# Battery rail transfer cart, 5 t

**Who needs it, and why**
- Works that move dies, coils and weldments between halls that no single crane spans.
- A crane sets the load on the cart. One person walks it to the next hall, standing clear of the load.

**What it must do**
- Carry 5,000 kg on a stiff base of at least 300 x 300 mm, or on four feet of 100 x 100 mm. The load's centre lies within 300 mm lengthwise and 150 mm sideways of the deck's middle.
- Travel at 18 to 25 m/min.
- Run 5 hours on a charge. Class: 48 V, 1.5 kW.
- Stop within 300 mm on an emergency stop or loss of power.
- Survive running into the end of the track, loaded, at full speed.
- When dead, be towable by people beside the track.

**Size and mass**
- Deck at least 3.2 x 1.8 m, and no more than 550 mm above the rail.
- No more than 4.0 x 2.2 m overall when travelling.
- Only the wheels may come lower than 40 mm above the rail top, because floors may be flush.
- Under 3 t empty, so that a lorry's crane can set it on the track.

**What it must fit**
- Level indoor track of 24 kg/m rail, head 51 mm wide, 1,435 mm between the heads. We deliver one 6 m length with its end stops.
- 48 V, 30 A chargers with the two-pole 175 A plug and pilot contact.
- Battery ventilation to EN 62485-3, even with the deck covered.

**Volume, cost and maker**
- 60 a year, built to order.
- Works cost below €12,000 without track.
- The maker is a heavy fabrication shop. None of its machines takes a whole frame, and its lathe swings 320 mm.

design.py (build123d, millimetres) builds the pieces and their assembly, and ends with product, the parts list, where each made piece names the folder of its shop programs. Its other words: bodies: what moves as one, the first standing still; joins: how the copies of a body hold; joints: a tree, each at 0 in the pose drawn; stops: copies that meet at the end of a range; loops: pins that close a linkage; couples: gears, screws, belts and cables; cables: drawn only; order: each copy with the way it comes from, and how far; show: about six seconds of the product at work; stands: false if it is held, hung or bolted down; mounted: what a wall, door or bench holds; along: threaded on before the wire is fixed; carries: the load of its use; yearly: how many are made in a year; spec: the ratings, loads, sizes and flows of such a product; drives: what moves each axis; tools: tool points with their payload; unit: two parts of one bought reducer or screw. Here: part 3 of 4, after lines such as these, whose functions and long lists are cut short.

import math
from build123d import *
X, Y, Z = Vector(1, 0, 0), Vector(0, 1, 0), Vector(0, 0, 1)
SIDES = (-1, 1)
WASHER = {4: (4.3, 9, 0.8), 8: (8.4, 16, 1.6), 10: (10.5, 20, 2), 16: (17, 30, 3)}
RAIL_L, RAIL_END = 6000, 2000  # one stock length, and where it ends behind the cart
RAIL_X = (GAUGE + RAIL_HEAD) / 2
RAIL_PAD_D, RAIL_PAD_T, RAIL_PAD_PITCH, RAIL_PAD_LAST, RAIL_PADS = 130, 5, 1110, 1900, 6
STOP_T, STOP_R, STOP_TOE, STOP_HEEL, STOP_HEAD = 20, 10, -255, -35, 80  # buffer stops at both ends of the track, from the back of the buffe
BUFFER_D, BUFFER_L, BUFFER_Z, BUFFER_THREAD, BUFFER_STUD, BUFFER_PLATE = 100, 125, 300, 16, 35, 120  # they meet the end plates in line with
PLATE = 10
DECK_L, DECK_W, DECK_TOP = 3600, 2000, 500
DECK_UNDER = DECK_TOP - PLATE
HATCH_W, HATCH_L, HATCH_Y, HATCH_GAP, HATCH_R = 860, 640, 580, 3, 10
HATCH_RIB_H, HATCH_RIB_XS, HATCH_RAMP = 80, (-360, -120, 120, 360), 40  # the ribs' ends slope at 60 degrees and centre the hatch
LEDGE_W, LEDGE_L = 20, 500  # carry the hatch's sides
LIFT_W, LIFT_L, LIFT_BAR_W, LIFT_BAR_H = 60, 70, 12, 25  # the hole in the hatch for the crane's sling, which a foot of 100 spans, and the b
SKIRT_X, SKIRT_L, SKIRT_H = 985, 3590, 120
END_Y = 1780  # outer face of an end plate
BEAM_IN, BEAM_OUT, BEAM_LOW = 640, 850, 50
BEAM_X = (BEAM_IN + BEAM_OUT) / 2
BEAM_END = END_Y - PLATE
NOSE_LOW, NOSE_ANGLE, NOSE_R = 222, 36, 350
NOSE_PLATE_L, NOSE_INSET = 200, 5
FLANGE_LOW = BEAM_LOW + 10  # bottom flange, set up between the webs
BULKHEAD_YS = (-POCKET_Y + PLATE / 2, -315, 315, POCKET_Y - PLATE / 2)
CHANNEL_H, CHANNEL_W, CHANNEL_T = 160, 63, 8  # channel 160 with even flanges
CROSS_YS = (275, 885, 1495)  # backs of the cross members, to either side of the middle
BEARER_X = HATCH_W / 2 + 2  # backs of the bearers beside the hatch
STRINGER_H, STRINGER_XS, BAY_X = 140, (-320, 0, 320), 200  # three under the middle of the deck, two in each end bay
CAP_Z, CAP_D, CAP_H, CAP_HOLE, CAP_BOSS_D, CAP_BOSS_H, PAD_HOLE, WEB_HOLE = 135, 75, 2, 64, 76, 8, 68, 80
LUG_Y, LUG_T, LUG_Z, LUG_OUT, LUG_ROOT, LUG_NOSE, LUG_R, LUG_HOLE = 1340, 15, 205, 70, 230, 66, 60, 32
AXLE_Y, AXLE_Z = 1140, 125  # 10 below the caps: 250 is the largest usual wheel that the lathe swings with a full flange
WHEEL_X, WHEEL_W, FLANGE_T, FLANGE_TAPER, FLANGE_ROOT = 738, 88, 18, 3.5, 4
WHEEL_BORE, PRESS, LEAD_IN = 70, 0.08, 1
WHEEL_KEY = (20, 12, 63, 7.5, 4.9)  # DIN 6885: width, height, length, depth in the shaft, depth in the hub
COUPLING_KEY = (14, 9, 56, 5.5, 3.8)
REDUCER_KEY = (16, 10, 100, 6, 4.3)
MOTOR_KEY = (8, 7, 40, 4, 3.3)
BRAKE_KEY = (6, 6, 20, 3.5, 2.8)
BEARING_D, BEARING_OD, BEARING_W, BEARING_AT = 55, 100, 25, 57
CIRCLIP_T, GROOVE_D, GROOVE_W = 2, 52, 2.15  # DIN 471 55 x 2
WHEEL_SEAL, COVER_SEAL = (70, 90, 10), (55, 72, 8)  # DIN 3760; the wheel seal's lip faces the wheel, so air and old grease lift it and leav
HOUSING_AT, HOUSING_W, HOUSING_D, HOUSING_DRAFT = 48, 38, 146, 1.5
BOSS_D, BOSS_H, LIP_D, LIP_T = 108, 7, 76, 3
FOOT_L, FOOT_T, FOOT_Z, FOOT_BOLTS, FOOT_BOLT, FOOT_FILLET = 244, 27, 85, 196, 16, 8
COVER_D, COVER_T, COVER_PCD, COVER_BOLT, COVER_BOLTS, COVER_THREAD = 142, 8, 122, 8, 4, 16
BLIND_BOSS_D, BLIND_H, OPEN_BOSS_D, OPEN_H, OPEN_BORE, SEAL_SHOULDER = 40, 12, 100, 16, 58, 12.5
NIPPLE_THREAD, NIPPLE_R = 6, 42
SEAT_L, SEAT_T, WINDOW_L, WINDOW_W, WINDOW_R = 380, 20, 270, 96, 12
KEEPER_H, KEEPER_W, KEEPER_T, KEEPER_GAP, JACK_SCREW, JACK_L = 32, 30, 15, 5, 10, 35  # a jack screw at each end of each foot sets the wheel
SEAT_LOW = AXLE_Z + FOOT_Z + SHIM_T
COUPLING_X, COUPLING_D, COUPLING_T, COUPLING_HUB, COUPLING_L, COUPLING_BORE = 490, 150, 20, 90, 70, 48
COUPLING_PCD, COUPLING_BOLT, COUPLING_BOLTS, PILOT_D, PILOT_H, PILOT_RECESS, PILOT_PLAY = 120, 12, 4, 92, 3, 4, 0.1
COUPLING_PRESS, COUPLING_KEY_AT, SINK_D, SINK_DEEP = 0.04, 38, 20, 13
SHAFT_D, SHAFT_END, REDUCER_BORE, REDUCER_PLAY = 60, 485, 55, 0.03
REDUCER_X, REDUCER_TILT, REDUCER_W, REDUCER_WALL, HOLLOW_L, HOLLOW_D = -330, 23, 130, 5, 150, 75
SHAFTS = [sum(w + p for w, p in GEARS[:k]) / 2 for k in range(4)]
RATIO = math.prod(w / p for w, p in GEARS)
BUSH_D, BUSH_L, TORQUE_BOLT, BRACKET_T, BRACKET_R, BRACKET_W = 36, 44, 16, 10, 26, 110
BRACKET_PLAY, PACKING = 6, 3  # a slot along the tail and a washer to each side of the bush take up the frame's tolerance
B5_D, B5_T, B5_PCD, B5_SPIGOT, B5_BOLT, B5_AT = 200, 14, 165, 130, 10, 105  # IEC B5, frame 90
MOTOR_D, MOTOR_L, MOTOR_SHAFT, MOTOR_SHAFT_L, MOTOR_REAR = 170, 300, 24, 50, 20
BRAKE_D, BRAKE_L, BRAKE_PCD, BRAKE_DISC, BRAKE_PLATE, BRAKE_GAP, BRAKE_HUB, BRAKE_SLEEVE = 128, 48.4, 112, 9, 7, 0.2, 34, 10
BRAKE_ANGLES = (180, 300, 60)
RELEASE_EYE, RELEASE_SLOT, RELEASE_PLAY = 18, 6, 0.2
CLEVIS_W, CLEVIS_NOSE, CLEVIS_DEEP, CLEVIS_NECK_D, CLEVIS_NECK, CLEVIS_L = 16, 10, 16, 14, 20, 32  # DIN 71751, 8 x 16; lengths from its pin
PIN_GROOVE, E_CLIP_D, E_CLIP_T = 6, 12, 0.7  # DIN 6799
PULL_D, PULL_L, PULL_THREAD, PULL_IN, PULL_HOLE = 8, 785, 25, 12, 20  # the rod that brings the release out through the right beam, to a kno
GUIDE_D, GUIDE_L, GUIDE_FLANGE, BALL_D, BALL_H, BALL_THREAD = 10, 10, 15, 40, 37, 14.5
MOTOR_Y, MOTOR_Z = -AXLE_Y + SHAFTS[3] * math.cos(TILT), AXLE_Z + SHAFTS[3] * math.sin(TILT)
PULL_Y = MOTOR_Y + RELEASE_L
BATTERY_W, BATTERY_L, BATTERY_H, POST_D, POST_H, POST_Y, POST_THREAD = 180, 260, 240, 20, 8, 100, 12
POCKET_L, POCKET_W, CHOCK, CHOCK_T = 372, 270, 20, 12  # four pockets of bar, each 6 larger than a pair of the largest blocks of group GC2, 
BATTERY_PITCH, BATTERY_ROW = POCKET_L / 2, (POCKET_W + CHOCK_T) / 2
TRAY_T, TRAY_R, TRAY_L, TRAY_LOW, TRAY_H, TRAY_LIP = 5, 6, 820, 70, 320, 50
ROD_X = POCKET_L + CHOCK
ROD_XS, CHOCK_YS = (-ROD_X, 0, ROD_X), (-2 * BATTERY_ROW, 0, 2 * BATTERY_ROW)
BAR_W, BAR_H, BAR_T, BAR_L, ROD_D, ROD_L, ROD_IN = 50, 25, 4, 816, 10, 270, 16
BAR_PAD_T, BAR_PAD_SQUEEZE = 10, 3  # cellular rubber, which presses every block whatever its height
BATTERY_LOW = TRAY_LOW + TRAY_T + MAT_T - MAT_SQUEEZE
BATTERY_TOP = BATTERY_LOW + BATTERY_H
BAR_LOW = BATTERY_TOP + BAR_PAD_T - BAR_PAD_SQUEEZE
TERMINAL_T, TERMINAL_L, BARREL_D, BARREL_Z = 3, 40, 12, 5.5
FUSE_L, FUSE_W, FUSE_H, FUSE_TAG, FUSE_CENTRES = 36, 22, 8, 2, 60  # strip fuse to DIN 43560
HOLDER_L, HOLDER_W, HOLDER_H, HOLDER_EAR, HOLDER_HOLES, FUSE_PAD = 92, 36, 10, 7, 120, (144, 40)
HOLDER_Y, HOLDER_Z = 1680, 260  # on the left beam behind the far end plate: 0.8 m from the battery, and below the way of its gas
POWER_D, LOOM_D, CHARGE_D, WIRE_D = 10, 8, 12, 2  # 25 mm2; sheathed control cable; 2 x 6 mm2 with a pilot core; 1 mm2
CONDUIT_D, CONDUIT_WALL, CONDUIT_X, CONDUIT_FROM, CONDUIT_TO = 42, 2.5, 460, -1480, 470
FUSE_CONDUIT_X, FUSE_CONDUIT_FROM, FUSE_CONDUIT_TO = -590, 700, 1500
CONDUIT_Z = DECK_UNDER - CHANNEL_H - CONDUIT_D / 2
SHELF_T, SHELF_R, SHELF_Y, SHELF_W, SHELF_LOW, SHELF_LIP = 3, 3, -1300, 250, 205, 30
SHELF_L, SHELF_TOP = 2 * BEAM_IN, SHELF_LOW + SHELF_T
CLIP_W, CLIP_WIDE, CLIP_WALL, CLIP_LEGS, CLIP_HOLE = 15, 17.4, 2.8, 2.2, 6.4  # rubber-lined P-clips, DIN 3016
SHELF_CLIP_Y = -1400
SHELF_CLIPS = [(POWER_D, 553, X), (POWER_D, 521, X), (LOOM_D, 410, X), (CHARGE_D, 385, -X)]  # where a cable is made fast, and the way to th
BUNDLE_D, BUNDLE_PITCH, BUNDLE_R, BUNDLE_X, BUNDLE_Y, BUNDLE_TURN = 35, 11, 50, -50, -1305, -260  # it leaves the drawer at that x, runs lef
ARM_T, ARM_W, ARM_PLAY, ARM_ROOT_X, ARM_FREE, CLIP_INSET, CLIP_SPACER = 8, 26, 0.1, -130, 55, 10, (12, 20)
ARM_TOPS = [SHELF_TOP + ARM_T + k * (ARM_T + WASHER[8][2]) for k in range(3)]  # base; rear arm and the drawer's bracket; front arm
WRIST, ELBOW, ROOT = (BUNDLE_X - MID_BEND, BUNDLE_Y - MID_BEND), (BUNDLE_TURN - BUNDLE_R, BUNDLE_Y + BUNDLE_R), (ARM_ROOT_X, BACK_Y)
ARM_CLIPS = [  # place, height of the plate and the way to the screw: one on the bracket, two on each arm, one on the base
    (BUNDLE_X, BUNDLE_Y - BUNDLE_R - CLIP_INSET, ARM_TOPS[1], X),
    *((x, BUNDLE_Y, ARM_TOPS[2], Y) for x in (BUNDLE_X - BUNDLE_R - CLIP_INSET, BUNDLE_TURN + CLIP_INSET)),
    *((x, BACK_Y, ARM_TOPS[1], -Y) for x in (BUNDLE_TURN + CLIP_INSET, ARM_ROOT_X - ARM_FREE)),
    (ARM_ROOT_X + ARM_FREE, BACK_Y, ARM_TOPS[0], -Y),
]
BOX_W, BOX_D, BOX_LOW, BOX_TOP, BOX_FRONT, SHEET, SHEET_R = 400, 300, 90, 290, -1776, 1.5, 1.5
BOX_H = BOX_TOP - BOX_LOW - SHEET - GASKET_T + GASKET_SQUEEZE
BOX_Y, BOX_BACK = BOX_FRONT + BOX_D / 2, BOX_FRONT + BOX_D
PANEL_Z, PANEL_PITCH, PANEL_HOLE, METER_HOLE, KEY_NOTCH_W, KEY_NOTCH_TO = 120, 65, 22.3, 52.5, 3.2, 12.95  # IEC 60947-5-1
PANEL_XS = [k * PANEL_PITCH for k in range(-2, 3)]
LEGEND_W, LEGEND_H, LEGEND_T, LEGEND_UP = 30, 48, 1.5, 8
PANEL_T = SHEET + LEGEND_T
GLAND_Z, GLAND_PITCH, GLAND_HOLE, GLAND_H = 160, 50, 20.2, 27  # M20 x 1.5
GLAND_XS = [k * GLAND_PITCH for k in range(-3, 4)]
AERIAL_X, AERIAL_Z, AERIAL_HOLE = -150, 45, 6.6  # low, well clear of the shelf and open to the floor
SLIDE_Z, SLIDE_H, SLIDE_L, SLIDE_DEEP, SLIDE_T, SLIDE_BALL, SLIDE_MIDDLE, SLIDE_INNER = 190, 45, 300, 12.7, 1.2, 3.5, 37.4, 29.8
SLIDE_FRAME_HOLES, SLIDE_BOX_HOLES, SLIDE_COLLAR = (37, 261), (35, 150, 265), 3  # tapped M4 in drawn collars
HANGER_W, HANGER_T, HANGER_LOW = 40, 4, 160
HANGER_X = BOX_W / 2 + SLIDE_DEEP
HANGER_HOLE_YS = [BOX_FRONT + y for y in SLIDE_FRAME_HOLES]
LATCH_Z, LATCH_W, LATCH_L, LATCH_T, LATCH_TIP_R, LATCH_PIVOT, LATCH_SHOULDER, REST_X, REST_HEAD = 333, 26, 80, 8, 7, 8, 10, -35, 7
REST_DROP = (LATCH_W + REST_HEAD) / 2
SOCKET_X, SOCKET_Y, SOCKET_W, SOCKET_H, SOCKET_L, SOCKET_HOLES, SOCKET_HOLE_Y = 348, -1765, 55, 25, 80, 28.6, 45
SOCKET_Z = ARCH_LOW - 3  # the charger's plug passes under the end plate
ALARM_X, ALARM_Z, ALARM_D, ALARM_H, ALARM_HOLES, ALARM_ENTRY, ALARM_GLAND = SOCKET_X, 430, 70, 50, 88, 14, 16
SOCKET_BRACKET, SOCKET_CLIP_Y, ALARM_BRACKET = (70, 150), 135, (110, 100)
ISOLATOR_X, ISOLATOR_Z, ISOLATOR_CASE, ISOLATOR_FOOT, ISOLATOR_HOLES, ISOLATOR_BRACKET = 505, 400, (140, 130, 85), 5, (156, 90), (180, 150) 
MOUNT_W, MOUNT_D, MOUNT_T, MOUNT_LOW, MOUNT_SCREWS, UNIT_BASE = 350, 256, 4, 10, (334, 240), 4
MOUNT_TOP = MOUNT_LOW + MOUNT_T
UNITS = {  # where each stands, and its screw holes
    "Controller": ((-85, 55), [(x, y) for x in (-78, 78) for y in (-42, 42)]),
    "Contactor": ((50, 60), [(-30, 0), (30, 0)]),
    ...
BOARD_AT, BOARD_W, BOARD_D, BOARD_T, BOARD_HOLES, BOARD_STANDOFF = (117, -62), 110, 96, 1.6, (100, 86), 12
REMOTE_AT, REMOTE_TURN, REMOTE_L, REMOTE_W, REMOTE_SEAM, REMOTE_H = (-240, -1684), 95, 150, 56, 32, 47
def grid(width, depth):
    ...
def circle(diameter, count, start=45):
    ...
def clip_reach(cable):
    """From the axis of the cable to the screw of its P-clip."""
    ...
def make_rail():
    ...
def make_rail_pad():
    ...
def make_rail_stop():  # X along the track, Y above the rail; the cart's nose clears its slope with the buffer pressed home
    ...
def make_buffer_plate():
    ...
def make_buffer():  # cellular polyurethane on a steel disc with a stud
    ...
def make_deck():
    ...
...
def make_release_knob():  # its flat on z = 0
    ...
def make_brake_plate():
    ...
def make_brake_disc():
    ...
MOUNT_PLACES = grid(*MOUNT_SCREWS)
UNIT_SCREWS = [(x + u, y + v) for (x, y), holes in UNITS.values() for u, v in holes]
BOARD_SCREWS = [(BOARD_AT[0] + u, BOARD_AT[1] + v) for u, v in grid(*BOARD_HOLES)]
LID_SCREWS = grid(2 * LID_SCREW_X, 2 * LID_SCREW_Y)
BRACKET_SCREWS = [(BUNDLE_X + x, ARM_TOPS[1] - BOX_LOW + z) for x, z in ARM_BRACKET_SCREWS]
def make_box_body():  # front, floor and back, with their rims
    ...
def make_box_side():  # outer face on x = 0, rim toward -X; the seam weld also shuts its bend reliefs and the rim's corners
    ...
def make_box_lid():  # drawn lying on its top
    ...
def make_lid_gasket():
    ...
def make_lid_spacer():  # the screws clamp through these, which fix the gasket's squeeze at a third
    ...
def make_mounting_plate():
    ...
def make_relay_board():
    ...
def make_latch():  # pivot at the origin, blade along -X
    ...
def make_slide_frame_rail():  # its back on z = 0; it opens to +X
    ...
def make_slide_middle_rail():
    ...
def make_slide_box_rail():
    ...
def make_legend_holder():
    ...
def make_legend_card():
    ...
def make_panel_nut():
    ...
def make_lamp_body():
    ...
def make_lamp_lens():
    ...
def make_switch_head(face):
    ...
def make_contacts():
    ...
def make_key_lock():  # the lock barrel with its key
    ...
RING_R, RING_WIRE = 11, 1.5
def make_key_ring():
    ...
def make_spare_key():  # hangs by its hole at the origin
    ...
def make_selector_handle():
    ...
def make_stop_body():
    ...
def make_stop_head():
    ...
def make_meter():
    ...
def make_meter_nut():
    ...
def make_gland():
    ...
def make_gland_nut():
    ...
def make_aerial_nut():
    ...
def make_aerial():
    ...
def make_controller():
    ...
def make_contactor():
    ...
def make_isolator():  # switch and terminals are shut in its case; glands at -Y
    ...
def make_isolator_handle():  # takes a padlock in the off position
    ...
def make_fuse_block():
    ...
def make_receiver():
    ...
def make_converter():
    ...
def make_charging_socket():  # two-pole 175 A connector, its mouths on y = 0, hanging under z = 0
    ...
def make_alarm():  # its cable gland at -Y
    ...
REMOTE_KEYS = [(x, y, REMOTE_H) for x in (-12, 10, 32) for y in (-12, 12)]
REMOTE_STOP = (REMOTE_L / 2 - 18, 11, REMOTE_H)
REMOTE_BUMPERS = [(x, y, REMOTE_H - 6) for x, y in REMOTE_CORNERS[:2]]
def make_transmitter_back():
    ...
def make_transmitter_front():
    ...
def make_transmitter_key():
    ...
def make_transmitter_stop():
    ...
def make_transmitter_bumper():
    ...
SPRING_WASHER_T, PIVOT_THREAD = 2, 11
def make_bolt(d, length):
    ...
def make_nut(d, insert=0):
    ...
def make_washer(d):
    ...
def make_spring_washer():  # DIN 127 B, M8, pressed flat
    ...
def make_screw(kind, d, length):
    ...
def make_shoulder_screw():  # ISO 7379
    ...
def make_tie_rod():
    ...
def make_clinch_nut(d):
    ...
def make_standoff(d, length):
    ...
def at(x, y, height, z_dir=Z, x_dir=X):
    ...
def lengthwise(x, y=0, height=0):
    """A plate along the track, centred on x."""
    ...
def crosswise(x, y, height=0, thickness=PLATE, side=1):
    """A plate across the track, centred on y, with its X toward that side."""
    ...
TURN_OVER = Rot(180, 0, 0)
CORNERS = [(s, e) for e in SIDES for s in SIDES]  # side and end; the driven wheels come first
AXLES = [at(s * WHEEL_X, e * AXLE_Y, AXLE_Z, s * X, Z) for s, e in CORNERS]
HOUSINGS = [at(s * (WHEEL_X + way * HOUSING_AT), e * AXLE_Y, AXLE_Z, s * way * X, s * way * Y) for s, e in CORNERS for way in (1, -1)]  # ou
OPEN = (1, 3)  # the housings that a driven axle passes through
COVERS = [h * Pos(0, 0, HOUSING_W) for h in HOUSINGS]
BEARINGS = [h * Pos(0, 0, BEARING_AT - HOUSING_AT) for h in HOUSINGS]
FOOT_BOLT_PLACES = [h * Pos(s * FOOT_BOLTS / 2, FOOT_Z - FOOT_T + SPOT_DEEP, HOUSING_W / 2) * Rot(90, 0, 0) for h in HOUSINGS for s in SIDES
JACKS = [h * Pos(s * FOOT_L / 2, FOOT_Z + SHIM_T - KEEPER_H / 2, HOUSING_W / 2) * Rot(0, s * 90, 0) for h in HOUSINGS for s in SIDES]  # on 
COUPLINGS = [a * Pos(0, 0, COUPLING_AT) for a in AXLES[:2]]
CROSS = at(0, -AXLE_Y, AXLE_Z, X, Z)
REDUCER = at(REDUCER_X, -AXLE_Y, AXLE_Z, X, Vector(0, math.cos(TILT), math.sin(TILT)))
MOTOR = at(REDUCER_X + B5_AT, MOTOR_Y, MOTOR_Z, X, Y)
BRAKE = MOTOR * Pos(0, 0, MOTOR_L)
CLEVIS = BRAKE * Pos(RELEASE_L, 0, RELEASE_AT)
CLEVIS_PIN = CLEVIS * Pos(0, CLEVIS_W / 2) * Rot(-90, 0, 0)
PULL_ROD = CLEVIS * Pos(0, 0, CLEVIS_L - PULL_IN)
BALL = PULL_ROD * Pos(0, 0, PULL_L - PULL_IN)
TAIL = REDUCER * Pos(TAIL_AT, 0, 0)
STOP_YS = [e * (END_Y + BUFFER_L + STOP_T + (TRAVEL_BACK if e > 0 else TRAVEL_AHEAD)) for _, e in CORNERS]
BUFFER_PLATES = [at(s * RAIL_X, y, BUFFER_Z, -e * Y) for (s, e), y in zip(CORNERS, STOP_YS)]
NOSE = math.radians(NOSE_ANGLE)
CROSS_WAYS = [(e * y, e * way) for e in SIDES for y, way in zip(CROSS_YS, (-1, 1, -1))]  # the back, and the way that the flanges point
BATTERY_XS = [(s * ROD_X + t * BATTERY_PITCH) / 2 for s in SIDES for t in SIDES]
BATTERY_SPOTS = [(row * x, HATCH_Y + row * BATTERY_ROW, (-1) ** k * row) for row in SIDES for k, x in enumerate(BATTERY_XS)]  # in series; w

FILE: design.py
POLES = [(x, y + pole * plus * POST_Y) for x, y, plus in BATTERY_SPOTS for pole in (-1, 1)]
POLE_TOP = BATTERY_TOP + POST_H

BATTERIES = [at(x, y, BATTERY_LOW, Z, plus * X) for x, y, plus in BATTERY_SPOTS]
ROW_END = 2 * len(BATTERY_XS) - 1
LUG_WAYS = [X, *(-X if k == ROW_END else way * (Vector(*POLES[k + 1]) - Vector(*POLES[k])).normalized() for k in range(1, len(POLES) - 1, 2) for way in (1, -1)), X]
LUGS = [at(x, y, POLE_TOP, Z, way) for (x, y), way in zip(POLES, LUG_WAYS)]
HOLDER = at(PLATE - BEAM_IN, HOLDER_Y, HOLDER_Z, X, -Z)
FUSE = HOLDER * Pos(0, 0, HOLDER_H + POST_H)
FUSE_LUGS = [FUSE * Pos(x, y, FUSE_TAG) * Rot(0, 0, -90) for x, y in FUSE_POSTS]
POLE_SEATS = [lug * Pos(0, 0, TERMINAL_T) for lug in LUGS + FUSE_LUGS]
BOLT_SEATS = [seat * Pos(0, 0, WASHER[8][2] + SPRING_WASHER_T) for seat in POLE_SEATS]
TRAY_FLOOR = TRAY_LOW + TRAY_T
ROD_TOPS = [at(x, HATCH_Y + y, BAR_LOW + BAR_T) for x, y in ROD_PLACES]
ROD_FEET = [at(x, HATCH_Y + y, TRAY_FLOOR + CHOCK) for x, y in ROD_PLACES]

HANGERS = [at(s * HANGER_X, y - way * HANGER_W / 2, HANGER_LOW if s == way else DECK_UNDER, s * way * Z, s * X) for y, way in zip(HANGER_HOLE_YS, (1, -1)) for s in SIDES]
WHEEL_PADS = [at(s * BEAM_OUT, e * AXLE_Y, CAP_Z, s * X, s * Y) for s, e in CORNERS]
NOSES = [at(s * BEAM_X, e * BEAM_END, NOSE_LOW + NOSE_INSET / math.cos(NOSE), Vector(0, -e * math.sin(NOSE), math.cos(NOSE)), Vector(0, -e * math.cos(NOSE), -math.sin(NOSE))) for s, e in CORNERS]
NIPPLES = [c * (Pos(0, -NIPPLE_R, OPEN_H) if k in OPEN else Pos(0, 0, BLIND_H)) for k, c in enumerate(COVERS)]
PACKINGS = [TAIL * turn * Pos(0, 0, BUSH_L / 2) for turn in (TURN_OVER, Pos())]
TORQUE_SEATS = [place * Pos(0, 0, PACKING + BRACKET_T) for place in PACKINGS]
SOCKET = at(SOCKET_X, SOCKET_Y, SOCKET_Z)
CLIPS = [*((d, at(x, SHELF_CLIP_Y, SHELF_TOP, Z, way)) for d, x, way in SHELF_CLIPS), (CHARGE_D, at(SOCKET_X, SOCKET_CLIP_Y - BEAM_END, SOCKET_Z, -Z))]
BUNDLE_CLIPS = [at(x, y, top + CLIP_SPACER[1], Z, way) for x, y, top, way in ARM_CLIPS]  # the bundle runs along their +Y
ARM_PIVOTS = [at(*ROOT, ARM_TOPS[0]), at(*ELBOW, ARM_TOPS[1]), at(*WRIST, ARM_TOPS[1])]
CONDUIT_ENDS = [at(x, y, CONDUIT_Z, e * Y) for x, *ends in ((CONDUIT_X, CONDUIT_FROM, CONDUIT_TO), (FUSE_CONDUIT_X, FUSE_CONDUIT_FROM, FUSE_CONDUIT_TO)) for e, y in zip(SIDES, ends)]
ALARM = at(ALARM_X, ALARM_BRACKET[1] / 2 - BEAM_END, ALARM_Z, -Z)
ISOLATOR = at(ISOLATOR_X, ISOLATOR_BRACKET[1] / 2 - BEAM_END, ISOLATOR_Z, -Z)
KNOB = ISOLATOR * Pos(0, 0, ISOLATOR_CASE[2])
LATCH = at(0, -END_Y, LATCH_Z, -Y)
REMOTE = at(*REMOTE_AT, DECK_TOP) * Rot(0, 0, REMOTE_TURN)

BOX = at(0, BOX_Y, BOX_LOW)
SLIDES = [at(s * HANGER_X, BOX_FRONT, SLIDE_Z, -s * X, -Y) for s in SIDES]
HANGER_SEATS = [place * Pos(-x, 0, -HANGER_T) * TURN_OVER for place in SLIDES for x in SLIDE_FRAME_HOLES]
LAMP, KEY_SWITCH, STOP_BUTTON, SELECTOR = PANEL = [at(x, BOX_FRONT - LEGEND_T, BOX_LOW + PANEL_Z, -Y) for x in PANEL_XS[:4]]
METER = at(PANEL_XS[4], BOX_FRONT, BOX_LOW + PANEL_Z, -Y)
GLANDS = [at(x, BOX_BACK, BOX_LOW + GLAND_Z, Y) for x in GLAND_XS]
AERIAL = at(AERIAL_X, BOX_BACK, BOX_LOW + AERIAL_Z, Y)
INSIDE = TURN_OVER * Pos(0, 0, SHEET)
MOUNTED = {name: BOX * Pos(*spot, MOUNT_TOP) for name, (spot, _) in UNITS.items()}
BOARD_LOW = MOUNT_LOW + BOARD_STANDOFF
BOARD = BOX * Pos(*BOARD_AT, BOARD_LOW)
RING_HANG = 1.7  # the ring's wire lies at the rim of a key's hole
KEY_RING = KEY_SWITCH * Pos(0, -RING_R - RING_HANG, 37)

if __name__ == "__main__":
    rail, rail_pad, rail_stop, buffer_plate, buffer = make_rail(), make_rail_pad(), make_rail_stop(), make_buffer_plate(), make_buffer()
    vented_member, keeper, bottom_flange, nose_plate = make_vented_cross_member(), make_keeper(), make_bottom_flange(), make_nose_plate()

    bulkhead, seat_plate, seat_rib, skirt, outrigger = make_bulkhead(), make_seat_plate(), make_seat_rib(), make_skirt(), make_outrigger()
    cross_member, hatch_bearer, hatch_rib, hanger = make_cross_member(), make_hatch_bearer(), make_hatch_rib(), make_hanger()
    middle_stringer, end_stringer, conduit_bush = make_middle_stringer(), make_end_stringer(), make_conduit_bush()
    wheel_pad, axle_cap, lifting_lug, torque_bracket = make_wheel_pad(), make_axle_cap(), make_lifting_lug(), make_torque_bracket()
    wheel, drive_axle, idle_axle, housing = make_wheel(), make_drive_axle(), make_idle_axle(), make_bearing_housing()
    blind_cover, seal_cover, axle_coupling = make_blind_cover(), make_seal_cover(), make_axle_coupling()
    inner_ring, outer_ring, circlip, nipple = make_bearing_inner_ring(), make_bearing_outer_ring(), make_circlip(), make_grease_nipple()
    wheel_seal, cover_seal = make_lip_seal(*WHEEL_SEAL), make_lip_seal(*COVER_SEAL)
    wheel_key, coupling_key, jack_screw, release_nut = make_key(WHEEL_KEY), make_key(COUPLING_KEY), make_bolt(JACK_SCREW, JACK_L), make_nut(PULL_D)
    foot_bolt, cover_bolt, motor_bolt, pole_bolt = make_bolt(16, 50), make_bolt(8, 20), make_bolt(10, 30), make_bolt(8, 16)
    washer_4, washer_8, washer_10, washer_16 = make_washer(4), make_washer(8), make_washer(10), make_washer(16)
    coupling_screw, clip_screw, lid_screw = make_screw("ISO4762", COUPLING_BOLT, 25), make_screw("ISO4762", 6, 10), make_screw("ISO7380", 4, 10)
    rod_nut, shelf_nut, spring_washer, foot_shim, lid_spacer = make_nut(ROD_D, 3), make_clinch_nut(6), make_spring_washer(), make_foot_shim(), make_lid_spacer()
    brake_screw, socket_screw, short_screw = make_screw("ISO4762", 6, 60), make_screw("ISO4762", 6, 35), make_screw("ISO4762", 6, 16)
    slide_screw, button_screw = make_screw("ISO7380", 4, 5), make_screw("ISO7380", 4, 8)
    mount_screw, board_screw = make_screw("ISO7045", 4, 8), make_screw("ISO7045", 3, 6)
    battery, battery_bar, tie_rod, cable_lug, pole_boot, power_clip = make_battery(), make_battery_bar(), make_tie_rod(), make_cable_lug(), make_pole_boot(), make_cable_clip(POWER_D)
    hatch_ledge, cap_boss, tray_rib, battery_chock, battery_mat, bar_pad = make_hatch_ledge(), make_cap_boss(), make_tray_rib(), make_battery_chock(), make_battery_mat(), make_bar_pad()
    jam_nut, jack_nut, fuse_bolt, charging_clip = make_nut(ROD_D), make_nut(JACK_SCREW), make_bolt(8, 20), make_cable_clip(CHARGE_D)
    shoulder_screw, bundle_clip, clip_spacer, spacer_screw = make_shoulder_screw(), make_cable_clip(BUNDLE_D), make_clip_spacer(), make_screw("ISO4762", 6, 30)
    box_side, clinch_nut, plate_standoff, board_standoff = make_box_side(), make_clinch_nut(4), make_standoff(4, MOUNT_LOW), make_standoff(3, BOARD_STANDOFF)
    frame_rail, middle_rail, box_rail = make_slide_frame_rail(), make_slide_middle_rail(), make_slide_box_rail()
    legend_holder, legend_card, panel_nut, gland, gland_nut = make_legend_holder(), make_legend_card(), make_panel_nut(), make_gland(), make_gland_nut()
    contacts, transmitter_key, transmitter_bumper = make_contacts(), make_transmitter_key(), make_transmitter_bumper()

    assembly = Compound(children=[
        *[Pos(s * RAIL_X, RAIL_END, RAIL_PAD_T) * rail for s in SIDES],  # Rail
        *[Pos(s * RAIL_X, RAIL_PAD_LAST - k * RAIL_PAD_PITCH) * rail_pad for s in SIDES for k in range(RAIL_PADS)],  # Rail pad
        *[at(s * RAIL_X - e * STOP_T / 2, y, 0, e * X, e * Y) * rail_stop for (s, e), y in zip(CORNERS, STOP_YS)],  # Rail stop
        *[place * buffer_plate for place in BUFFER_PLATES],  # Buffer plate
        *[place * Pos(0, 0, STOP_T) * buffer for place in BUFFER_PLATES],  # Buffer

        at(0, 0, DECK_UNDER) * make_deck(),  # Deck-1
        lengthwise(PLATE / 2 - BEAM_OUT) * make_outer_web(),  # Outer web-1
        lengthwise(-PLATE / 2 - BEAM_IN) * make_inner_web(),  # Inner web-1
        lengthwise(BEAM_OUT - PLATE / 2) * make_right_outer_web(),  # Right outer web-1
        lengthwise(BEAM_IN + PLATE / 2) * make_right_inner_web(),  # Right inner web-1
        *[at(s * BEAM_X, 0, FLANGE_LOW) * bottom_flange for s in SIDES],  # Bottom flange
        *[crosswise(s * BEAM_X, y) * bulkhead for s in SIDES for y in BULKHEAD_YS],  # Bulkhead
        *[at(s * WHEEL_X, e * AXLE_Y, SEAT_LOW, Z, s * X) * seat_plate for s, e in CORNERS],  # Seat plate
        *[place * Pos(0, 0, KEEPER_GAP) * Rot(0, 0, 90) * keeper for place in JACKS],  # Keeper
        *[crosswise(s * BEAM_X, e * (AXLE_Y + (SEAT_L - PLATE) / 2)) * seat_rib for s, e in CORNERS],  # Seat rib
        *[place * nose_plate for place in NOSES],  # Nose plate
        crosswise(0, PLATE / 2 - END_Y) * make_control_end_plate(),  # Control end plate-1
        crosswise(0, END_Y - PLATE / 2) * make_end_plate(),  # End plate-1
        *[at(0, y, DECK_UNDER - CHANNEL_H / 2, way * Y) * cross_member for y, way in CROSS_WAYS[:4]],  # Cross member
        *[at(0, y, DECK_UNDER - CHANNEL_H / 2, way * Y, -way * X) * vented_member for y, way in CROSS_WAYS[4:]],  # Vented cross member
        *[at(s * BEARER_X, HATCH_Y, DECK_UNDER - CHANNEL_H / 2, s * X, Y) * hatch_bearer for s in SIDES],  # Hatch bearer
        *[at(s * (BEARER_X - LEDGE_W / 2), HATCH_Y, DECK_UNDER - PLATE, Z, Y) * hatch_ledge for s in SIDES],  # Hatch ledge
        HOLDER * Pos(0, 0, -PLATE) * make_fuse_pad(),  # Fuse pad-1
        *[at(s * BAY_X, -HATCH_Y, DECK_UNDER - CHANNEL_H / 2, s * X, Y) * hatch_bearer for s in SIDES],  # Deck bearer
        *[lengthwise(x, 0, DECK_UNDER) * middle_stringer for x in STRINGER_XS],  # Middle stringer
        *[lengthwise(s * BAY_X, e * (CROSS_YS[1] + CROSS_YS[2]) / 2, DECK_UNDER) * end_stringer for s, e in CORNERS],  # End stringer
        *[crosswise(s * BEAM_OUT, y + way * PLATE / 2, DECK_UNDER, side=s) * outrigger for s in SIDES for y, way in CROSS_WAYS],  # Outrigger
        *[lengthwise(s * (SKIRT_X - PLATE / 2), 0, DECK_UNDER) * skirt for s in SIDES],  # Skirt
        *[place * wheel_pad for place in WHEEL_PADS],  # Wheel pad
        *[place * Pos(0, 0, PLATE) * cap_boss for place in WHEEL_PADS],  # Cap boss
        *[place * Pos(0, 0, PLATE + CAP_BOSS_H) * axle_cap for place in WHEEL_PADS],  # Axle cap
        *[crosswise(s * BEAM_OUT, e * LUG_Y, LUG_Z, LUG_T, s) * lifting_lug for s, e in CORNERS],  # Lifting lug
        *[place * hanger for place in HANGERS],  # Hanger
        *[lengthwise(REDUCER_X + s * (BUSH_L / 2 + PACKING + BRACKET_T / 2), -CROSS_YS[1]) * torque_bracket for s in SIDES],  # Torque bracket
        at(SOCKET_X, -BEAM_END, SOCKET_Z) * make_socket_bracket(),  # Socket bracket-1
        at(ALARM_X, -BEAM_END, ALARM_Z) * make_alarm_bracket(),  # Alarm bracket-1
        at(ISOLATOR_X, -BEAM_END, ISOLATOR_Z) * make_isolator_bracket(),  # Isolator bracket-1
        at(CONDUIT_X, CONDUIT_FROM, CONDUIT_Z, Y) * make_conduit(),  # Conduit-1
        at(FUSE_CONDUIT_X, FUSE_CONDUIT_FROM, CONDUIT_Z, Y) * make_fuse_conduit(),  # Fuse conduit-1
        *[place * conduit_bush for place in CONDUIT_ENDS],  # Conduit bush
        at(0, SHELF_Y, SHELF_LOW) * make_cable_shelf(),  # Cable shelf-1
        *[at(x, SHELF_Y + y, SHELF_LOW, -Z) * shelf_nut for x, y in SHELF_NUTS],  # Shelf nut
        *[place * power_clip for d, place in CLIPS if d == POWER_D],  # Power cable clip
        CLIPS[2][1] * make_cable_clip(LOOM_D),  # Alarm cable clip-1
        *[place * charging_clip for d, place in CLIPS if d == CHARGE_D],  # Charging cable clip
        *[place * Pos(clip_reach(d), 0, CLIP_LEGS) * clip_screw for d, place in CLIPS],  # Clip screw
        at(*ROOT, SHELF_TOP) * make_arm_base(),  # Arm base-1
        ARM_PIVOTS[0] * Pos(0, 0, WASHER[8][2]) * make_rear_arm(),  # Rear arm-1
        ARM_PIVOTS[1] * Pos(0, 0, WASHER[8][2]) * make_front_arm(),  # Front arm-1
        at(BUNDLE_X, BOX_BACK, ARM_TOPS[1]) * make_arm_bracket(),  # Arm bracket-1
        *[at(x, BOX_BACK - SHEET, BOX_LOW + z, -Y) * clip_screw for x, z in BRACKET_SCREWS],  # Bracket screw
        *[place * washer_8 for place in ARM_PIVOTS],  # Arm washer
        *[place * shoulder_screw for place in ARM_PIVOTS],  # Arm pivot
        *[place * Pos(clip_reach(BUNDLE_D), 0, -CLIP_SPACER[1]) * clip_spacer for place in BUNDLE_CLIPS],  # Clip spacer
        *[place * bundle_clip for place in BUNDLE_CLIPS],  # Bundle clip
        *[place * Pos(clip_reach(BUNDLE_D), 0, CLIP_LEGS) * spacer_screw for place in BUNDLE_CLIPS],  # Spacer screw
        at(0, HATCH_Y, TRAY_LOW) * make_battery_tray(),  # Battery tray-1
        *[at(x, HATCH_Y, TRAY_FLOOR, Z, Y) * tray_rib for x in ROD_XS],  # Tray rib
        *[at(s * ROD_X / 2, HATCH_Y + y, TRAY_FLOOR) * battery_chock for s in SIDES for y in CHOCK_YS],  # Battery chock
        at(0, HATCH_Y, DECK_UNDER) * make_hatch(),  # Hatch-1
        *[lengthwise(x, HATCH_Y, DECK_UNDER) * hatch_rib for x in HATCH_RIB_XS],  # Hatch rib
        at(0, HATCH_Y, DECK_UNDER - LIFT_BAR_H) * make_hatch_bar(),  # Hatch bar-1

        *[place * wheel for place in AXLES],  # Wheel
        *[place * drive_axle for place in AXLES[:2]],  # Drive axle
        *[place * idle_axle for place in AXLES[2:]],  # Idle axle
        *[place * key_seat(WHEEL_KEY, WHEEL_BORE, 0) * wheel_key for place in AXLES],  # Wheel key
        *[place * housing for place in HOUSINGS],  # Bearing housing
        *[place * Pos(0, 0, LIP_T - BOSS_H + WHEEL_SEAL[2]) * TURN_OVER * wheel_seal for place in HOUSINGS],  # Wheel seal
        *[place * inner_ring for place in BEARINGS],  # Bearing inner ring
        *[place * outer_ring for place in BEARINGS],  # Bearing outer ring
        *[place * circlip for place in [*(b * Pos(0, 0, BEARING_W) for b in BEARINGS), CROSS * Pos(0, 0, REDUCER_CLIP_AT - CIRCLIP_T)]],  # Circlip
        *[place * blind_cover for k, place in enumerate(COVERS) if k not in OPEN],  # Blind cover
        *[COVERS[k] * seal_cover for k in OPEN],  # Seal cover
        *[COVERS[k] * Pos(0, 0, SEAL_SHOULDER) * TURN_OVER * cover_seal for k in OPEN],  # Cover seal
        *[place * Pos(x, y, COVER_T) * cover_bolt for place in COVERS for x, y in circle(COVER_PCD, COVER_BOLTS)],  # Cover bolt
        *[place * nipple for place in NIPPLES],  # Grease nipple
        *[place * Pos(0, FOOT_Z, HOUSING_W / 2) * Rot(-90, 0, 0) * foot_shim for place in HOUSINGS],  # Foot shim
        *[place * washer_16 for place in FOOT_BOLT_PLACES],  # Foot washer
        *[place * Pos(0, 0, WASHER[16][2]) * foot_bolt for place in FOOT_BOLT_PLACES],  # Foot bolt
        *[place * Pos(0, 0, JACK_L) * jack_screw for place in JACKS],  # Jack screw
        *[place * Pos(0, 0, KEEPER_GAP + KEEPER_T) * jack_nut for place in JACKS],  # Jack nut
        CROSS * make_cross_shaft(),  # Cross shaft-1
        *[place * axle_coupling for place in COUPLINGS],  # Axle coupling
        COUPLINGS[0] * TURN_OVER * make_shaft_flange(),  # Shaft flange-1
        COUPLINGS[1] * TURN_OVER * make_shaft_coupling(),  # Shaft coupling-1
        COUPLINGS[1] * TURN_OVER * make_coupling_sleeve(),  # Coupling sleeve-1
        *[place * key_seat(COUPLING_KEY, COUPLING_BORE, way * COUPLING_KEY_AT) * coupling_key for way in (1, -1) for place in COUPLINGS],  # Coupling key
        *[place * Pos(x, y, COUPLING_T - SINK_DEEP) * coupling_screw for place in COUPLINGS for x, y in circle(COUPLING_PCD, COUPLING_BOLTS)],  # Coupling screw

        REDUCER * make_reducer_case(),  # Reducer case-1
        CROSS * Pos(0, 0, REDUCER_X) * make_reducer_output(),  # Reducer output-1
        REDUCER * Pos(SHAFTS[1], 0) * make_layshaft(0),  # Reducer slow layshaft-1
        REDUCER * Pos(SHAFTS[2], 0) * make_layshaft(1),  # Reducer fast layshaft-1
        MOTOR * Pos(0, 0, -B5_AT) * make_reducer_input(),  # Reducer input-1
        CROSS * key_seat(REDUCER_KEY, REDUCER_BORE, REDUCER_X) * make_key(REDUCER_KEY),  # Reducer key-1
        TAIL * make_torque_bush(),  # Torque bush-1
        *[place * washer_16 for place in TORQUE_SEATS + PACKINGS],  # Torque washer
        TORQUE_SEATS[0] * Pos(0, 0, WASHER[16][2]) * make_bolt(TORQUE_BOLT, 100),  # Torque bolt-1
        TORQUE_SEATS[1] * Pos(0, 0, WASHER[16][2]) * make_nut(TORQUE_BOLT, 4.8),  # Torque nut-1
        MOTOR * make_motor_stator(),  # Motor stator-1
        MOTOR * make_motor_rotor(),  # Motor rotor-1
        MOTOR * key_seat(MOTOR_KEY, MOTOR_SHAFT, MOTOR_KEY_AT) * make_key(MOTOR_KEY),  # Motor key-1
        *[MOTOR * Pos(x, y, B5_T) * motor_bolt for x, y in circle(B5_PCD, 4)],  # Motor bolt
        MOTOR * key_seat(BRAKE_KEY, MOTOR_REAR, BRAKE_KEY_AT) * make_key(BRAKE_KEY),  # Brake key-1
        BRAKE * make_brake_disc(),  # Brake disc-1
        BRAKE * make_brake_plate(),  # Brake plate-1
        BRAKE * make_brake_body(),  # Brake body-1
        BRAKE * make_brake_lever(),  # Brake lever-1
        *[BRAKE * Pos(x, y, BRAKE_L) * brake_screw for x, y in circle(BRAKE_PCD, 3, BRAKE_ANGLES[0])],  # Brake screw
        CLEVIS * make_release_clevis(),  # Release clevis-1
        CLEVIS_PIN * make_clevis_pin(),  # Clevis pin-1
        CLEVIS_PIN * Pos(0, 0, -CLEVIS_W - RELEASE_PLAY - E_CLIP_T) * make_pin_clip(),  # Pin clip-1
        PULL_ROD * make_release_rod(),  # Release rod-1
        *[place * release_nut for place in (CLEVIS * Pos(0, 0, CLEVIS_L), BALL * TURN_OVER)],  # Release nut
        at(BEAM_OUT, PULL_Y, MOTOR_Z, X, Y) * make_rod_guide(),  # Rod guide-1
        BALL * make_release_knob(),  # Release knob-1

        *[at(x, HATCH_Y + y, TRAY_FLOOR) * battery_mat for x, y in POCKETS],  # Battery mat
        *[place * battery for place in BATTERIES],  # Battery
        *[at(0, HATCH_Y + s * BATTERY_ROW, BAR_LOW) * battery_bar for s in SIDES],  # Battery bar
        *[at(x, HATCH_Y + y, BAR_LOW - BAR_PAD_T) * bar_pad for x, y in POCKETS],  # Bar pad
        *[place * Pos(0, 0, -ROD_IN) * TURN_OVER * tie_rod for place in ROD_FEET],  # Tie rod
        *[place * jam_nut for place in ROD_FEET],  # Jam nut
        *[place * washer_10 for place in ROD_TOPS],  # Rod washer
        *[place * Pos(0, 0, WASHER[10][2]) * rod_nut for place in ROD_TOPS],  # Rod nut
        HOLDER * make_fuse_holder(),  # Fuse holder-1
        *[HOLDER * Pos(x, y, HOLDER_EAR) * short_screw for x, y in HOLDER_SCREWS],  # Holder screw
        FUSE * make_battery_fuse(),  # Battery fuse-1
        *[place * cable_lug for place in LUGS + FUSE_LUGS],  # Cable lug
        *[place * washer_8 for place in POLE_SEATS],  # Pole washer
        *[place * Pos(0, 0, WASHER[8][2]) * spring_washer for place in POLE_SEATS],  # Pole spring washer
        *[place * pole_bolt for place in BOLT_SEATS[:len(LUGS)]],  # Pole bolt
        *[place * fuse_bolt for place in BOLT_SEATS[len(LUGS):]],  # Fuse bolt
        *[place * Pos(0, 0, -POST_H) * pole_boot for place in LUGS],  # Pole boot
        HOLDER * make_fuse_boot(),  # Fuse boot-1
        ISOLATOR * make_isolator(),  # Isolator-1
        KNOB * make_isolator_handle(),  # Isolator handle-1
        *[ISOLATOR * Pos(x, y, ISOLATOR_FOOT) * short_screw for x, y in grid(*ISOLATOR_HOLES)],  # Isolator screw
        SOCKET * make_charging_socket(),  # Charging socket-1
        *[SOCKET * Pos(s * SOCKET_HOLES / 2, SOCKET_HOLE_Y, -SOCKET_H) * TURN_OVER * socket_screw for s in SIDES],  # Socket screw
        ALARM * make_alarm(),  # Alarm-1
        *[ALARM * Pos(s * ALARM_HOLES / 2, 0, 5) * short_screw for s in SIDES],  # Alarm screw

        BOX * make_box_body(),  # Box body-1
        *[BOX * Rot(0, 0, turn) * Pos(BOX_W / 2, 0) * box_side for turn in (180, 0)],  # Box side
        BOX * Pos(0, 0, BOX_H) * make_lid_gasket(),  # Lid gasket-1
        BOX * Pos(0, 0, BOX_TOP - BOX_LOW) * TURN_OVER * make_box_lid(),  # Box lid-1
        *[BOX * Pos(x, y, BOX_H) * INSIDE * clinch_nut for x, y in LID_SCREWS],  # Lid nut
        *[BOX * Pos(x, y, BOX_H) * lid_spacer for x, y in LID_SCREWS],  # Lid spacer
        *[BOX * Pos(x, y, BOX_TOP - BOX_LOW) * washer_4 for x, y in LID_SCREWS],  # Lid washer
        *[BOX * Pos(x, y, BOX_TOP - BOX_LOW + WASHER[4][2]) * lid_screw for x, y in LID_SCREWS],  # Lid screw
        *[place * frame_rail for place in SLIDES],  # Slide frame rail
        *[place * middle_rail for place in SLIDES],  # Slide middle rail
        *[place * box_rail for place in SLIDES],  # Slide box rail
        *[place * washer_4 for place in HANGER_SEATS],  # Hanger washer
        *[place * Pos(0, 0, WASHER[4][2]) * button_screw for place in HANGER_SEATS],  # Hanger screw
        *[place * Pos(-x, 0, SLIDE_DEEP + SHEET) * slide_screw for place in SLIDES for x in SLIDE_BOX_HOLES],  # Slide screw
        *[BOX * Pos(x, y) * plate_standoff for x, y in MOUNT_PLACES],  # Plate standoff
        BOX * Pos(0, 0, MOUNT_LOW) * make_mounting_plate(),  # Mounting plate-1
        *[BOX * Pos(x, y, MOUNT_TOP) * mount_screw for x, y in MOUNT_PLACES],  # Plate screw
        MOUNTED["Controller"] * make_controller(),  # Controller-1
        MOUNTED["Contactor"] * make_contactor(),  # Contactor-1
        MOUNTED["Fuse block"] * make_fuse_block(),  # Fuse block-1
        MOUNTED["Receiver"] * make_receiver(),  # Receiver-1
        MOUNTED["Converter"] * make_converter(),  # Converter-1

        *[BOX * Pos(x, y, MOUNT_TOP + UNIT_BASE) * mount_screw for x, y in UNIT_SCREWS],  # Unit screw
        *[BOX * Pos(x, y, MOUNT_LOW) * board_standoff for x, y in BOARD_SCREWS],  # Board standoff
        BOARD * make_relay_board(),  # Relay board-1
        *[BOX * Pos(x, y, BOARD_LOW + BOARD_T) * board_screw for x, y in BOARD_SCREWS],  # Board screw
        *[place * gland for place in GLANDS],  # Cable gland
        *[place * INSIDE * gland_nut for place in GLANDS],  # Gland nut
        AERIAL * make_aerial(),  # Aerial-1
        AERIAL * INSIDE * make_aerial_nut(),  # Aerial nut-1
        *[place * legend_holder for place in PANEL],  # Legend holder
        *[place * legend_card for place in PANEL],  # Legend card
        *[place * panel_nut for place in PANEL],  # Panel nut
        LAMP * make_lamp_body(),  # Lamp body-1
        LAMP * make_lamp_lens(),  # Lamp lens-1
        KEY_SWITCH * make_switch_head(19),  # Key switch head-1
        KEY_SWITCH * make_key_lock(),  # Key switch lock-1
        KEY_SWITCH * contacts,  # Key switch contacts-1
        KEY_RING * make_key_ring(),  # Key ring-1
        KEY_RING * Pos(0, -RING_R - RING_HANG) * Rot(0, 90, 0) * make_spare_key(),  # Spare key-1
        STOP_BUTTON * make_stop_body(),  # Emergency stop body-1
        STOP_BUTTON * make_stop_head(),  # Emergency stop head-1
        STOP_BUTTON * contacts,  # Emergency stop contacts-1
        SELECTOR * make_switch_head(23),  # Selector head-1
        SELECTOR * Rot(0, 0, -45) * make_selector_handle(),  # Selector handle-1
        SELECTOR * contacts,  # Selector contacts-1
        METER * make_meter(),  # Battery meter-1
        METER * make_meter_nut(),  # Meter nut-1
        LATCH * washer_8,  # Latch washer-1
        LATCH * Pos(0, 0, WASHER[8][2]) * make_latch(),  # Latch-1
        LATCH * shoulder_screw,  # Latch pivot-1
        LATCH * Pos(REST_X, -REST_DROP) * washer_4,  # Rest washer-1
        LATCH * Pos(REST_X, -REST_DROP, WASHER[4][2]) * make_screw("ISO4762", 4, 10),  # Latch rest-1

        REMOTE * make_transmitter_back(),  # Transmitter back-1
        REMOTE * make_transmitter_front(),  # Transmitter front-1
        *[REMOTE * Pos(*spot) * transmitter_key for spot in REMOTE_KEYS],  # Transmitter key
        REMOTE * Pos(*REMOTE_STOP) * make_transmitter_stop(),  # Transmitter stop-1
        *[REMOTE * Pos(*spot) * transmitter_bumper for spot in REMOTE_BUMPERS],  # Transmitter bumper
    ])


# ---------------------------------------------------------------- product


def each(name, count, first=1):
    return [f"{name}-{k}" for k in range(first, first + count)]


def xyz(place):
    return [round(v, 2) for v in (place.position if isinstance(place, Location) else place)]


def made(name, material, finish):
    return {name: {"folder": name.lower().replace(" ", "_"), "material": material, "finish": finish}}


def bought(sold_as, material, finish, grams, **more):
    return {"bought": sold_as, "material": material, "finish": finish, "grams": grams, **more}


def thread(male, d, pitch, start, end, x=0, y=0):
    return {"male": male, "d": d, "pitch": pitch, "from": [x, y, start], "to": [x, y, end]}


def parallel_key(key):
    width, height, length = key[:3]
    return bought(f"parallel key DIN6885 A {width} x {height} x {length}, steel C45", "steel C45", "bright steel", round(0.0078 * width * height * (length - 0.215 * width), 1))


def put(copies, way=None, travel=None, **more):
    step = {"put": [copies] if isinstance(copies, str) else copies, **more}
    return step if way is None else {**step, "from": xyz(way), "travel": travel}


def put_by(copy, *moves):
    return {"put": [copy], "path": [xyz(move) for move in moves]}


def outward(place, diameter, count):
    """From the axis of a bolt circle out through each of its bolts."""
    return [((place * Pos(x, y)).position - place.position).normalized() for x, y in circle(diameter, count)]


def group(name, *steps):
    return {"group": name, "steps": list(steps)}


def copies_in(steps):
    return [copy for step in steps for copy in (copies_in(step["steps"]) if "group" in step else step["put"]) if not copy.startswith("@")]


def joined(kind, *pairs):
    """Every copy of the first list to the copy that stands beside it, which may be one for all."""
    return [[a, b, kind] for first, second in pairs for a, b in zip(first, [second] * len(first) if isinstance(second, str) else second)]


STEEL, YELLOW, GREY, DARK = "mild steel S235", "#f7b60a paint", "#cfd0cc paint", "#33363a paint"
FRAME_PLATES = ["Deck", "Outer web", "Inner web", "Bottom flange", "Bulkhead", "Seat plate", "Seat rib", "Nose plate", "Control end plate", "End plate", "Cross member", "Hatch bearer", "Outrigger", "Skirt",
                "Middle stringer", "End stringer", "Wheel pad", "Lifting lug", "Hanger", "Torque bracket", "Socket bracket", "Alarm bracket", "Conduit", "Cable shelf", "Battery tray", "Hatch", "Hatch rib",
                "Hatch ledge", "Hatch bar", "Cap boss", "Isolator bracket", "Tray rib", "Battery chock", "Fuse pad", "Right outer web", "Right inner web", "Vented cross member", "Keeper", "Fuse conduit", "Arm base"]
BEARING_NAME = "spherical roller bearing 22211, 55 x 100 x 25"
REDUCER_NAME = f"shaft-mounted helical gear reducer, three stages, {RATIO:.1f}:1, 1000 N m, hollow shaft 55, IEC 90 B5 input"
MOTOR_NAME = "DC traction motor 48 V 1.5 kW 1500 rpm, permanent magnet, IEC 90 B5, with rear shaft and thermal switch"
BRAKE_NAME = "spring-applied brake 16 N m, 24 V, bore 20, 128 x 48.4, with self-returning hand release, its lever with an eye"
CLEVIS_NAME = "clevis joint DIN 71751 A 8 x 16, M8, with its grooved pin"
COUPLING_NAME = "half gear coupling, crowned teeth, 1400 N m, 1 degree, bore 48, flange 150, sealed and greased"
ISOLATOR_NAME = "enclosed two-pole DC isolator 80 V 125 A, IP65, lockable rotary handle, with four cable glands M20"
SLIDE_NAME = "telescopic ball slide 45 x 300, full extension, 45 kg, tapped M4"
LAMP_NAME = "signal lamp 22 mm, LED, 24 V AC/DC, green, screw terminals"
KEY_NAME = "key switch 22 mm, off and on, maintained, 1 NO, with two keys on a ring"
STOP_NAME = "emergency stop button 22 mm, low 40 mm mushroom head, twist release, 1 NC"
SELECTOR_NAME = "speed selector switch 22 mm, slow and fast, maintained, 1 NO"
METER_NAME = "battery charge indicator and hour meter 48 V 0.5 W, 52 mm"
GLAND_NAME = "cable gland M20 x 1.5, cable 7 to 13 mm, nylon, IP68"
AERIAL_NAME = "whip aerial 433 MHz, SMA bulkhead"
REMOTE_NAME = "hand-held industrial radio transmitter 433 MHz, 6 keys and stop, with its two AA cells"
LEGEND_NAME = "legend holder 30 x 48 with its card, for 22 mm devices"
PANEL_THREAD = [thread(True, 22, 1.5, -2, -16)]

PIECES = {
    "Rail": bought("light rail 24 kg/m, GB/T 11264, grade 55Q, 6 m", "steel C45", "#4b3a30 paint", 146800),
    **made("Rail pad", STEEL, "#6d665e paint"),
    **made("Rail stop", STEEL, "#4b3a30 paint"),
    **made("Buffer plate", STEEL, "#4b3a30 paint"),
    "Buffer": bought("cellular polyurethane crane buffer 100 x 125, stud M16, 0.9 kJ in 90 mm", "foam", "black rubber", 750, threads=[thread(True, BUFFER_THREAD, 2, 0, -BUFFER_STUD)]),
    **{name: entry for plate in FRAME_PLATES for name, entry in made(plate, STEEL, YELLOW).items()},
    "Deck bearer": {"folder": "hatch_bearer", "material": STEEL, "finish": YELLOW},
    "Conduit bush": bought("barbed push-in end bush for 42 mm steel conduit", "LDPE", "black plastic", 5),
    **{f"{name} cable clip": bought(f"rubber-lined cable clamp DIN 3016, {d} x 15, for M6", "zinc steel", "black rubber", 9) for name, d in (("Power", POWER_D), ("Alarm", LOOM_D), ("Charging", CHARGE_D))},
    "Bundle clip": bought(f"rubber-lined cable clamp DIN 3016, {BUNDLE_D} x 15, for M6", "zinc steel", "black rubber", 23),
    "Clip spacer": bought("aluminium round spacer M6 x 20, plain, outside 12", "aluminium 6061-T6", "aluminium", 4.4),
    **made("Rear arm", STEEL, "blackened steel"),
    **made("Front arm", STEEL, "blackened steel"),
    **made("Arm bracket", STEEL, "blackened steel"),
    "Axle cap": bought("blanking plug for a 64 mm hole, wall 8", "HDPE", "black plastic", 15),
    **made("Wheel", "alloy steel 42CrMo4", "steel"),
    **made("Drive axle", "steel C45", "steel"),
    **made("Idle axle", "steel C45", "steel"),
    **made("Cross shaft", "steel C45", "steel"),
    **made("Axle coupling", "steel C45", "blackened steel"),
    **made("Shaft flange", "steel C45", "blackened steel"),
    "Shaft coupling": bought(COUPLING_NAME, "alloy steel 42CrMo4", "blackened steel", 1220),
    "Coupling sleeve": bought(COUPLING_NAME, "steel C45", "blackened steel", 2800, threads=[thread(False, COUPLING_BOLT, 1.75, 0, COUPLING_T, x, y) for x, y in circle(COUPLING_PCD, COUPLING_BOLTS)]),
    **made("Bearing housing", "ductile iron", DARK),
    **made("Foot shim", STEEL, "blackened steel"),
    **made("Blind cover", STEEL, "blackened steel"),
    **made("Seal cover", STEEL, "blackened steel"),
    "Bearing inner ring": bought(BEARING_NAME, "bearing steel 100Cr6", "steel", 500),
    "Bearing outer ring": bought(BEARING_NAME, "bearing steel 100Cr6", "steel", 330),
    "Wheel seal": bought("rotary shaft seal 70 x 90 x 10, type A, nbr", "rubber NBR", "black rubber", 55),
    "Cover seal": bought("rotary shaft seal 55 x 72 x 8, type A, nbr", "rubber NBR", "black rubber", 28),
    "Circlip": bought("shaft circlip DIN 471 55 x 2", "spring steel", "blackened steel", 11, flexible=True),
    "Grease nipple": bought("grease nipple M6, DIN 71412 A, straight", "zinc steel", "zinc steel", 3.1, threads=[thread(True, NIPPLE_THREAD, 1, -5.5, 0)]),
    "Wheel key": parallel_key(WHEEL_KEY),
    "Coupling key": parallel_key(COUPLING_KEY),
    "Reducer key": parallel_key(REDUCER_KEY),
    "Motor key": parallel_key(MOTOR_KEY),
    "Brake key": parallel_key(BRAKE_KEY),
    "Reducer case": bought(REDUCER_NAME, "cast iron", "#2b5aa6 paint", 21000, threads=[thread(False, B5_BOLT, 1.5, B5_AT, B5_AT - B5_T - 4, SHAFTS[3] + x, y) for x, y in circle(B5_PCD, 4, 45 - REDUCER_TILT)]),
    "Reducer output": bought(REDUCER_NAME, "case-hardening steel 16MnCr5", "steel", 6500),
    "Reducer slow layshaft": bought(REDUCER_NAME, "case-hardening steel 16MnCr5", "steel", 2600),
    "Reducer fast layshaft": bought(REDUCER_NAME, "case-hardening steel 16MnCr5", "steel", 1700),
    "Reducer input": bought(REDUCER_NAME, "case-hardening steel 16MnCr5", "steel", 400),
    "Torque bush": bought("rubber-metal bush 16 x 36 x 44", "rubber NR", "black rubber", 120),
    "Motor stator": bought(MOTOR_NAME, STEEL, "#2b5aa6 paint", 24000, threads=[thread(False, 6, 1, MOTOR_L, MOTOR_L - 15, x, y) for x, y in circle(BRAKE_PCD, 3, BRAKE_ANGLES[0])]),
    "Motor rotor": bought(MOTOR_NAME, STEEL, "steel", 13000),
    "Brake body": bought(BRAKE_NAME, STEEL, "zinc steel", 1718),
    "Brake plate": bought(BRAKE_NAME, STEEL, "steel", 626),
    "Brake lever": bought(BRAKE_NAME, STEEL, "zinc steel", 150),
    "Brake disc": bought(BRAKE_NAME, "steel hub, aluminium disc with linings", "black", 255),
    "Release clevis": bought(CLEVIS_NAME, "free-cutting steel 11SMnPb30", "zinc steel", 37, threads=[thread(False, PULL_D, 1.25, CLEVIS_L, CLEVIS_DEEP)]),
    "Clevis pin": bought(CLEVIS_NAME, "free-cutting steel 11SMnPb30", "zinc steel", 9),
    **made("Release rod", STEEL, "zinc steel"),
    "Rod guide": bought("flanged plain bush 8 x 10 x 10, flange 15, plastic", "PA6", "dark grey plastic", 0.55),
    "Release knob": bought("ball knob 40 mm, M8, black", "bakelite", "black plastic", 45, threads=[thread(False, PULL_D, 1.25, 0, BALL_THREAD)]),
    **made("Battery mat", "rubber EPDM", "black rubber"),
    **made("Battery bar", STEEL, DARK),
    **made("Bar pad", "foam", "black rubber"),
    "Battery": bought("sealed lead-acid traction battery 6 V 180 Ah, group GC2, M8 poles", "PP", "#3a3d42 plastic", 28000, threads=[thread(False, 8, 1.25, BATTERY_H + POST_H, BATTERY_H + POST_H - POST_THREAD, 0, s * POST_Y) for s in SIDES]),
    "Battery fuse": bought("strip fuse 100 A, 80 V DC, DIN 43560, centres 60", "ceramic", "#e6e2d8 plastic", 40),
    "Fuse holder": bought("holder for a strip fuse, centres 60, with M8 terminals", "PA6-GF30 V0", "black plastic", 110, threads=[thread(False, 8, 1.25, HOLDER_H + POST_H, HOLDER_H + POST_H - POST_THREAD - 2, x) for x, _ in FUSE_POSTS]),
    "Fuse boot": bought("insulating boot for a strip fuse holder", "rubber EPDM", "red rubber", 32),
    "Pole boot": bought("insulating boot for a battery pole", "rubber EPDM", "black rubber", 12),
    "Pole spring washer": bought("spring lock washer M8, DIN 127 B, 8.1 x 14.8 x 2", "zinc steel", "zinc steel", 1.6),
    "Cable lug": bought("cable lug DIN 46235, 25 mm2, M8", "copper", "tin", 16),
    "Charging socket": bought("two-pole battery connector 175 A, with pilot contact", "PC", "#9a9c9e plastic", 130),
    "Alarm": bought("travel warning sounder 24 V 5 W, 100 dB, with cable gland M16", "ABS", "black plastic", 150),
    **made("Box body", "steel DC01", GREY),
    **made("Box side", "steel DC01", GREY),
    **made("Box lid", "steel DC01", GREY),
    **made("Lid gasket", "foam", "black rubber"),
    "Lid spacer": bought("round spacer M4 x 2, bore 4.3, outside 8, aluminium", "aluminium 6061-T6", "aluminium", 0.2),
    **made("Mounting plate", "galvanised steel DX51D", "zinc steel"),
    **made("Relay board", "FR4", "green"),
    **made("Latch", STEEL, "#1e6fc4 paint"),
    **{name: bought("shoulder screw 8 x 10, M6, ISO 7379, 12.9", "alloy steel 42CrMo4", "zinc steel", 11, threads=[thread(True, 6, 1, 0, -PIVOT_THREAD)]) for name in ("Latch pivot", "Arm pivot")},
    "Slide frame rail": bought(SLIDE_NAME, "zinc steel", "blackened steel", 161, threads=[thread(False, 4, 0.7, 0, SLIDE_COLLAR, -x) for x in SLIDE_FRAME_HOLES]),
    "Slide middle rail": bought(SLIDE_NAME, "zinc steel", "blackened steel", 152),
    "Slide box rail": bought(SLIDE_NAME, "zinc steel", "blackened steel", 122, threads=[thread(False, 4, 0.7, SLIDE_DEEP, SLIDE_DEEP - SLIDE_COLLAR, -x) for x in SLIDE_BOX_HOLES]),
    "Controller": bought("four-quadrant PWM motor controller 48 V 100 A, with pre-charge, monitored 24 V contactor and brake outputs, neutral start, ramps, timed current limit, thermal input, low-battery cut-out and charger inhibit", "aluminium 6063-T6", "aluminium", 1300),
    "Contactor": bought("DC contactor 48 V 100 A, coil 24 V 10 W", "PA6-GF30", "black plastic", 450),
    "Isolator": bought(ISOLATOR_NAME, "PC", "#c9cbc8 plastic", 950),
    "Isolator handle": bought(ISOLATOR_NAME, "PA6-GF30", "#d8202a plastic", 45),
    "Fuse block": bought("two-way fuse block 80 V DC, with fuses of 40 A and 5 A", "PA6-GF30", "black plastic", 70),
    "Receiver": bought("industrial radio receiver 433 MHz, 24 V 3 W, relay outputs, and a stop relay that the transmitter's start key latches", "PA6-GF30", "#e0701c plastic", 450),
    "Converter": bought("isolated DC converter 48 V to 24 V 100 W, with input fuse", "aluminium 6063-T6", "aluminium", 250),
    "Cable gland": bought(GLAND_NAME, "PA6", "black plastic", 13, threads=[thread(True, 20, 1.5, 0, -8)]),
    "Gland nut": bought("lock nut M20 x 1.5, nylon", "PA6", "black plastic", 2, threads=[thread(False, 20, 1.5, 0, 6)]),
    "Aerial": bought(AERIAL_NAME, "TPE", "black plastic", 14, threads=[thread(True, 6.3, 0.7, 0, -9)]),
    "Aerial nut": bought("SMA bulkhead nut 1/4-36", "brass C360", "brass", 0.6, threads=[thread(False, 6.3, 0.7, 0, 3)]),
    "Legend holder": bought(LEGEND_NAME, "ABS", "black plastic", 2),
    "Legend card": bought(LEGEND_NAME, "ABS", "white plastic", 0.2),
    "Panel nut": bought("ring nut M22 x 1.5 of a panel device", "PA6", "grey plastic", 2.5, threads=[thread(False, 22, 1.5, -PANEL_T, -PANEL_T - 5)]),
    "Lamp body": bought(LAMP_NAME, "PA6", "black plastic", 14, threads=PANEL_THREAD),
    "Lamp lens": bought(LAMP_NAME, "PC", "#12a060 plastic", 4),
    "Key switch head": bought(KEY_NAME, "PA6", "chrome", 12, threads=PANEL_THREAD),
    "Key switch lock": bought(KEY_NAME, "zinc", "chrome", 24),
    "Key switch contacts": bought(KEY_NAME, "PA6", "grey plastic", 20),
    "Key ring": bought(KEY_NAME, "spring steel", "chrome", 1),
    "Spare key": bought(KEY_NAME, "nickel silver", "chrome", 7),
    "Emergency stop body": bought(STOP_NAME, "PA6", "black plastic", 14, threads=PANEL_THREAD),
    "Emergency stop head": bought(STOP_NAME, "PA6", "#d8202a plastic", 14),
    "Emergency stop contacts": bought(STOP_NAME, "PA6", "grey plastic", 20),
    "Selector head": bought(SELECTOR_NAME, "PA6", "chrome", 12, threads=PANEL_THREAD),
    "Selector handle": bought(SELECTOR_NAME, "PA6", "black plastic", 7),
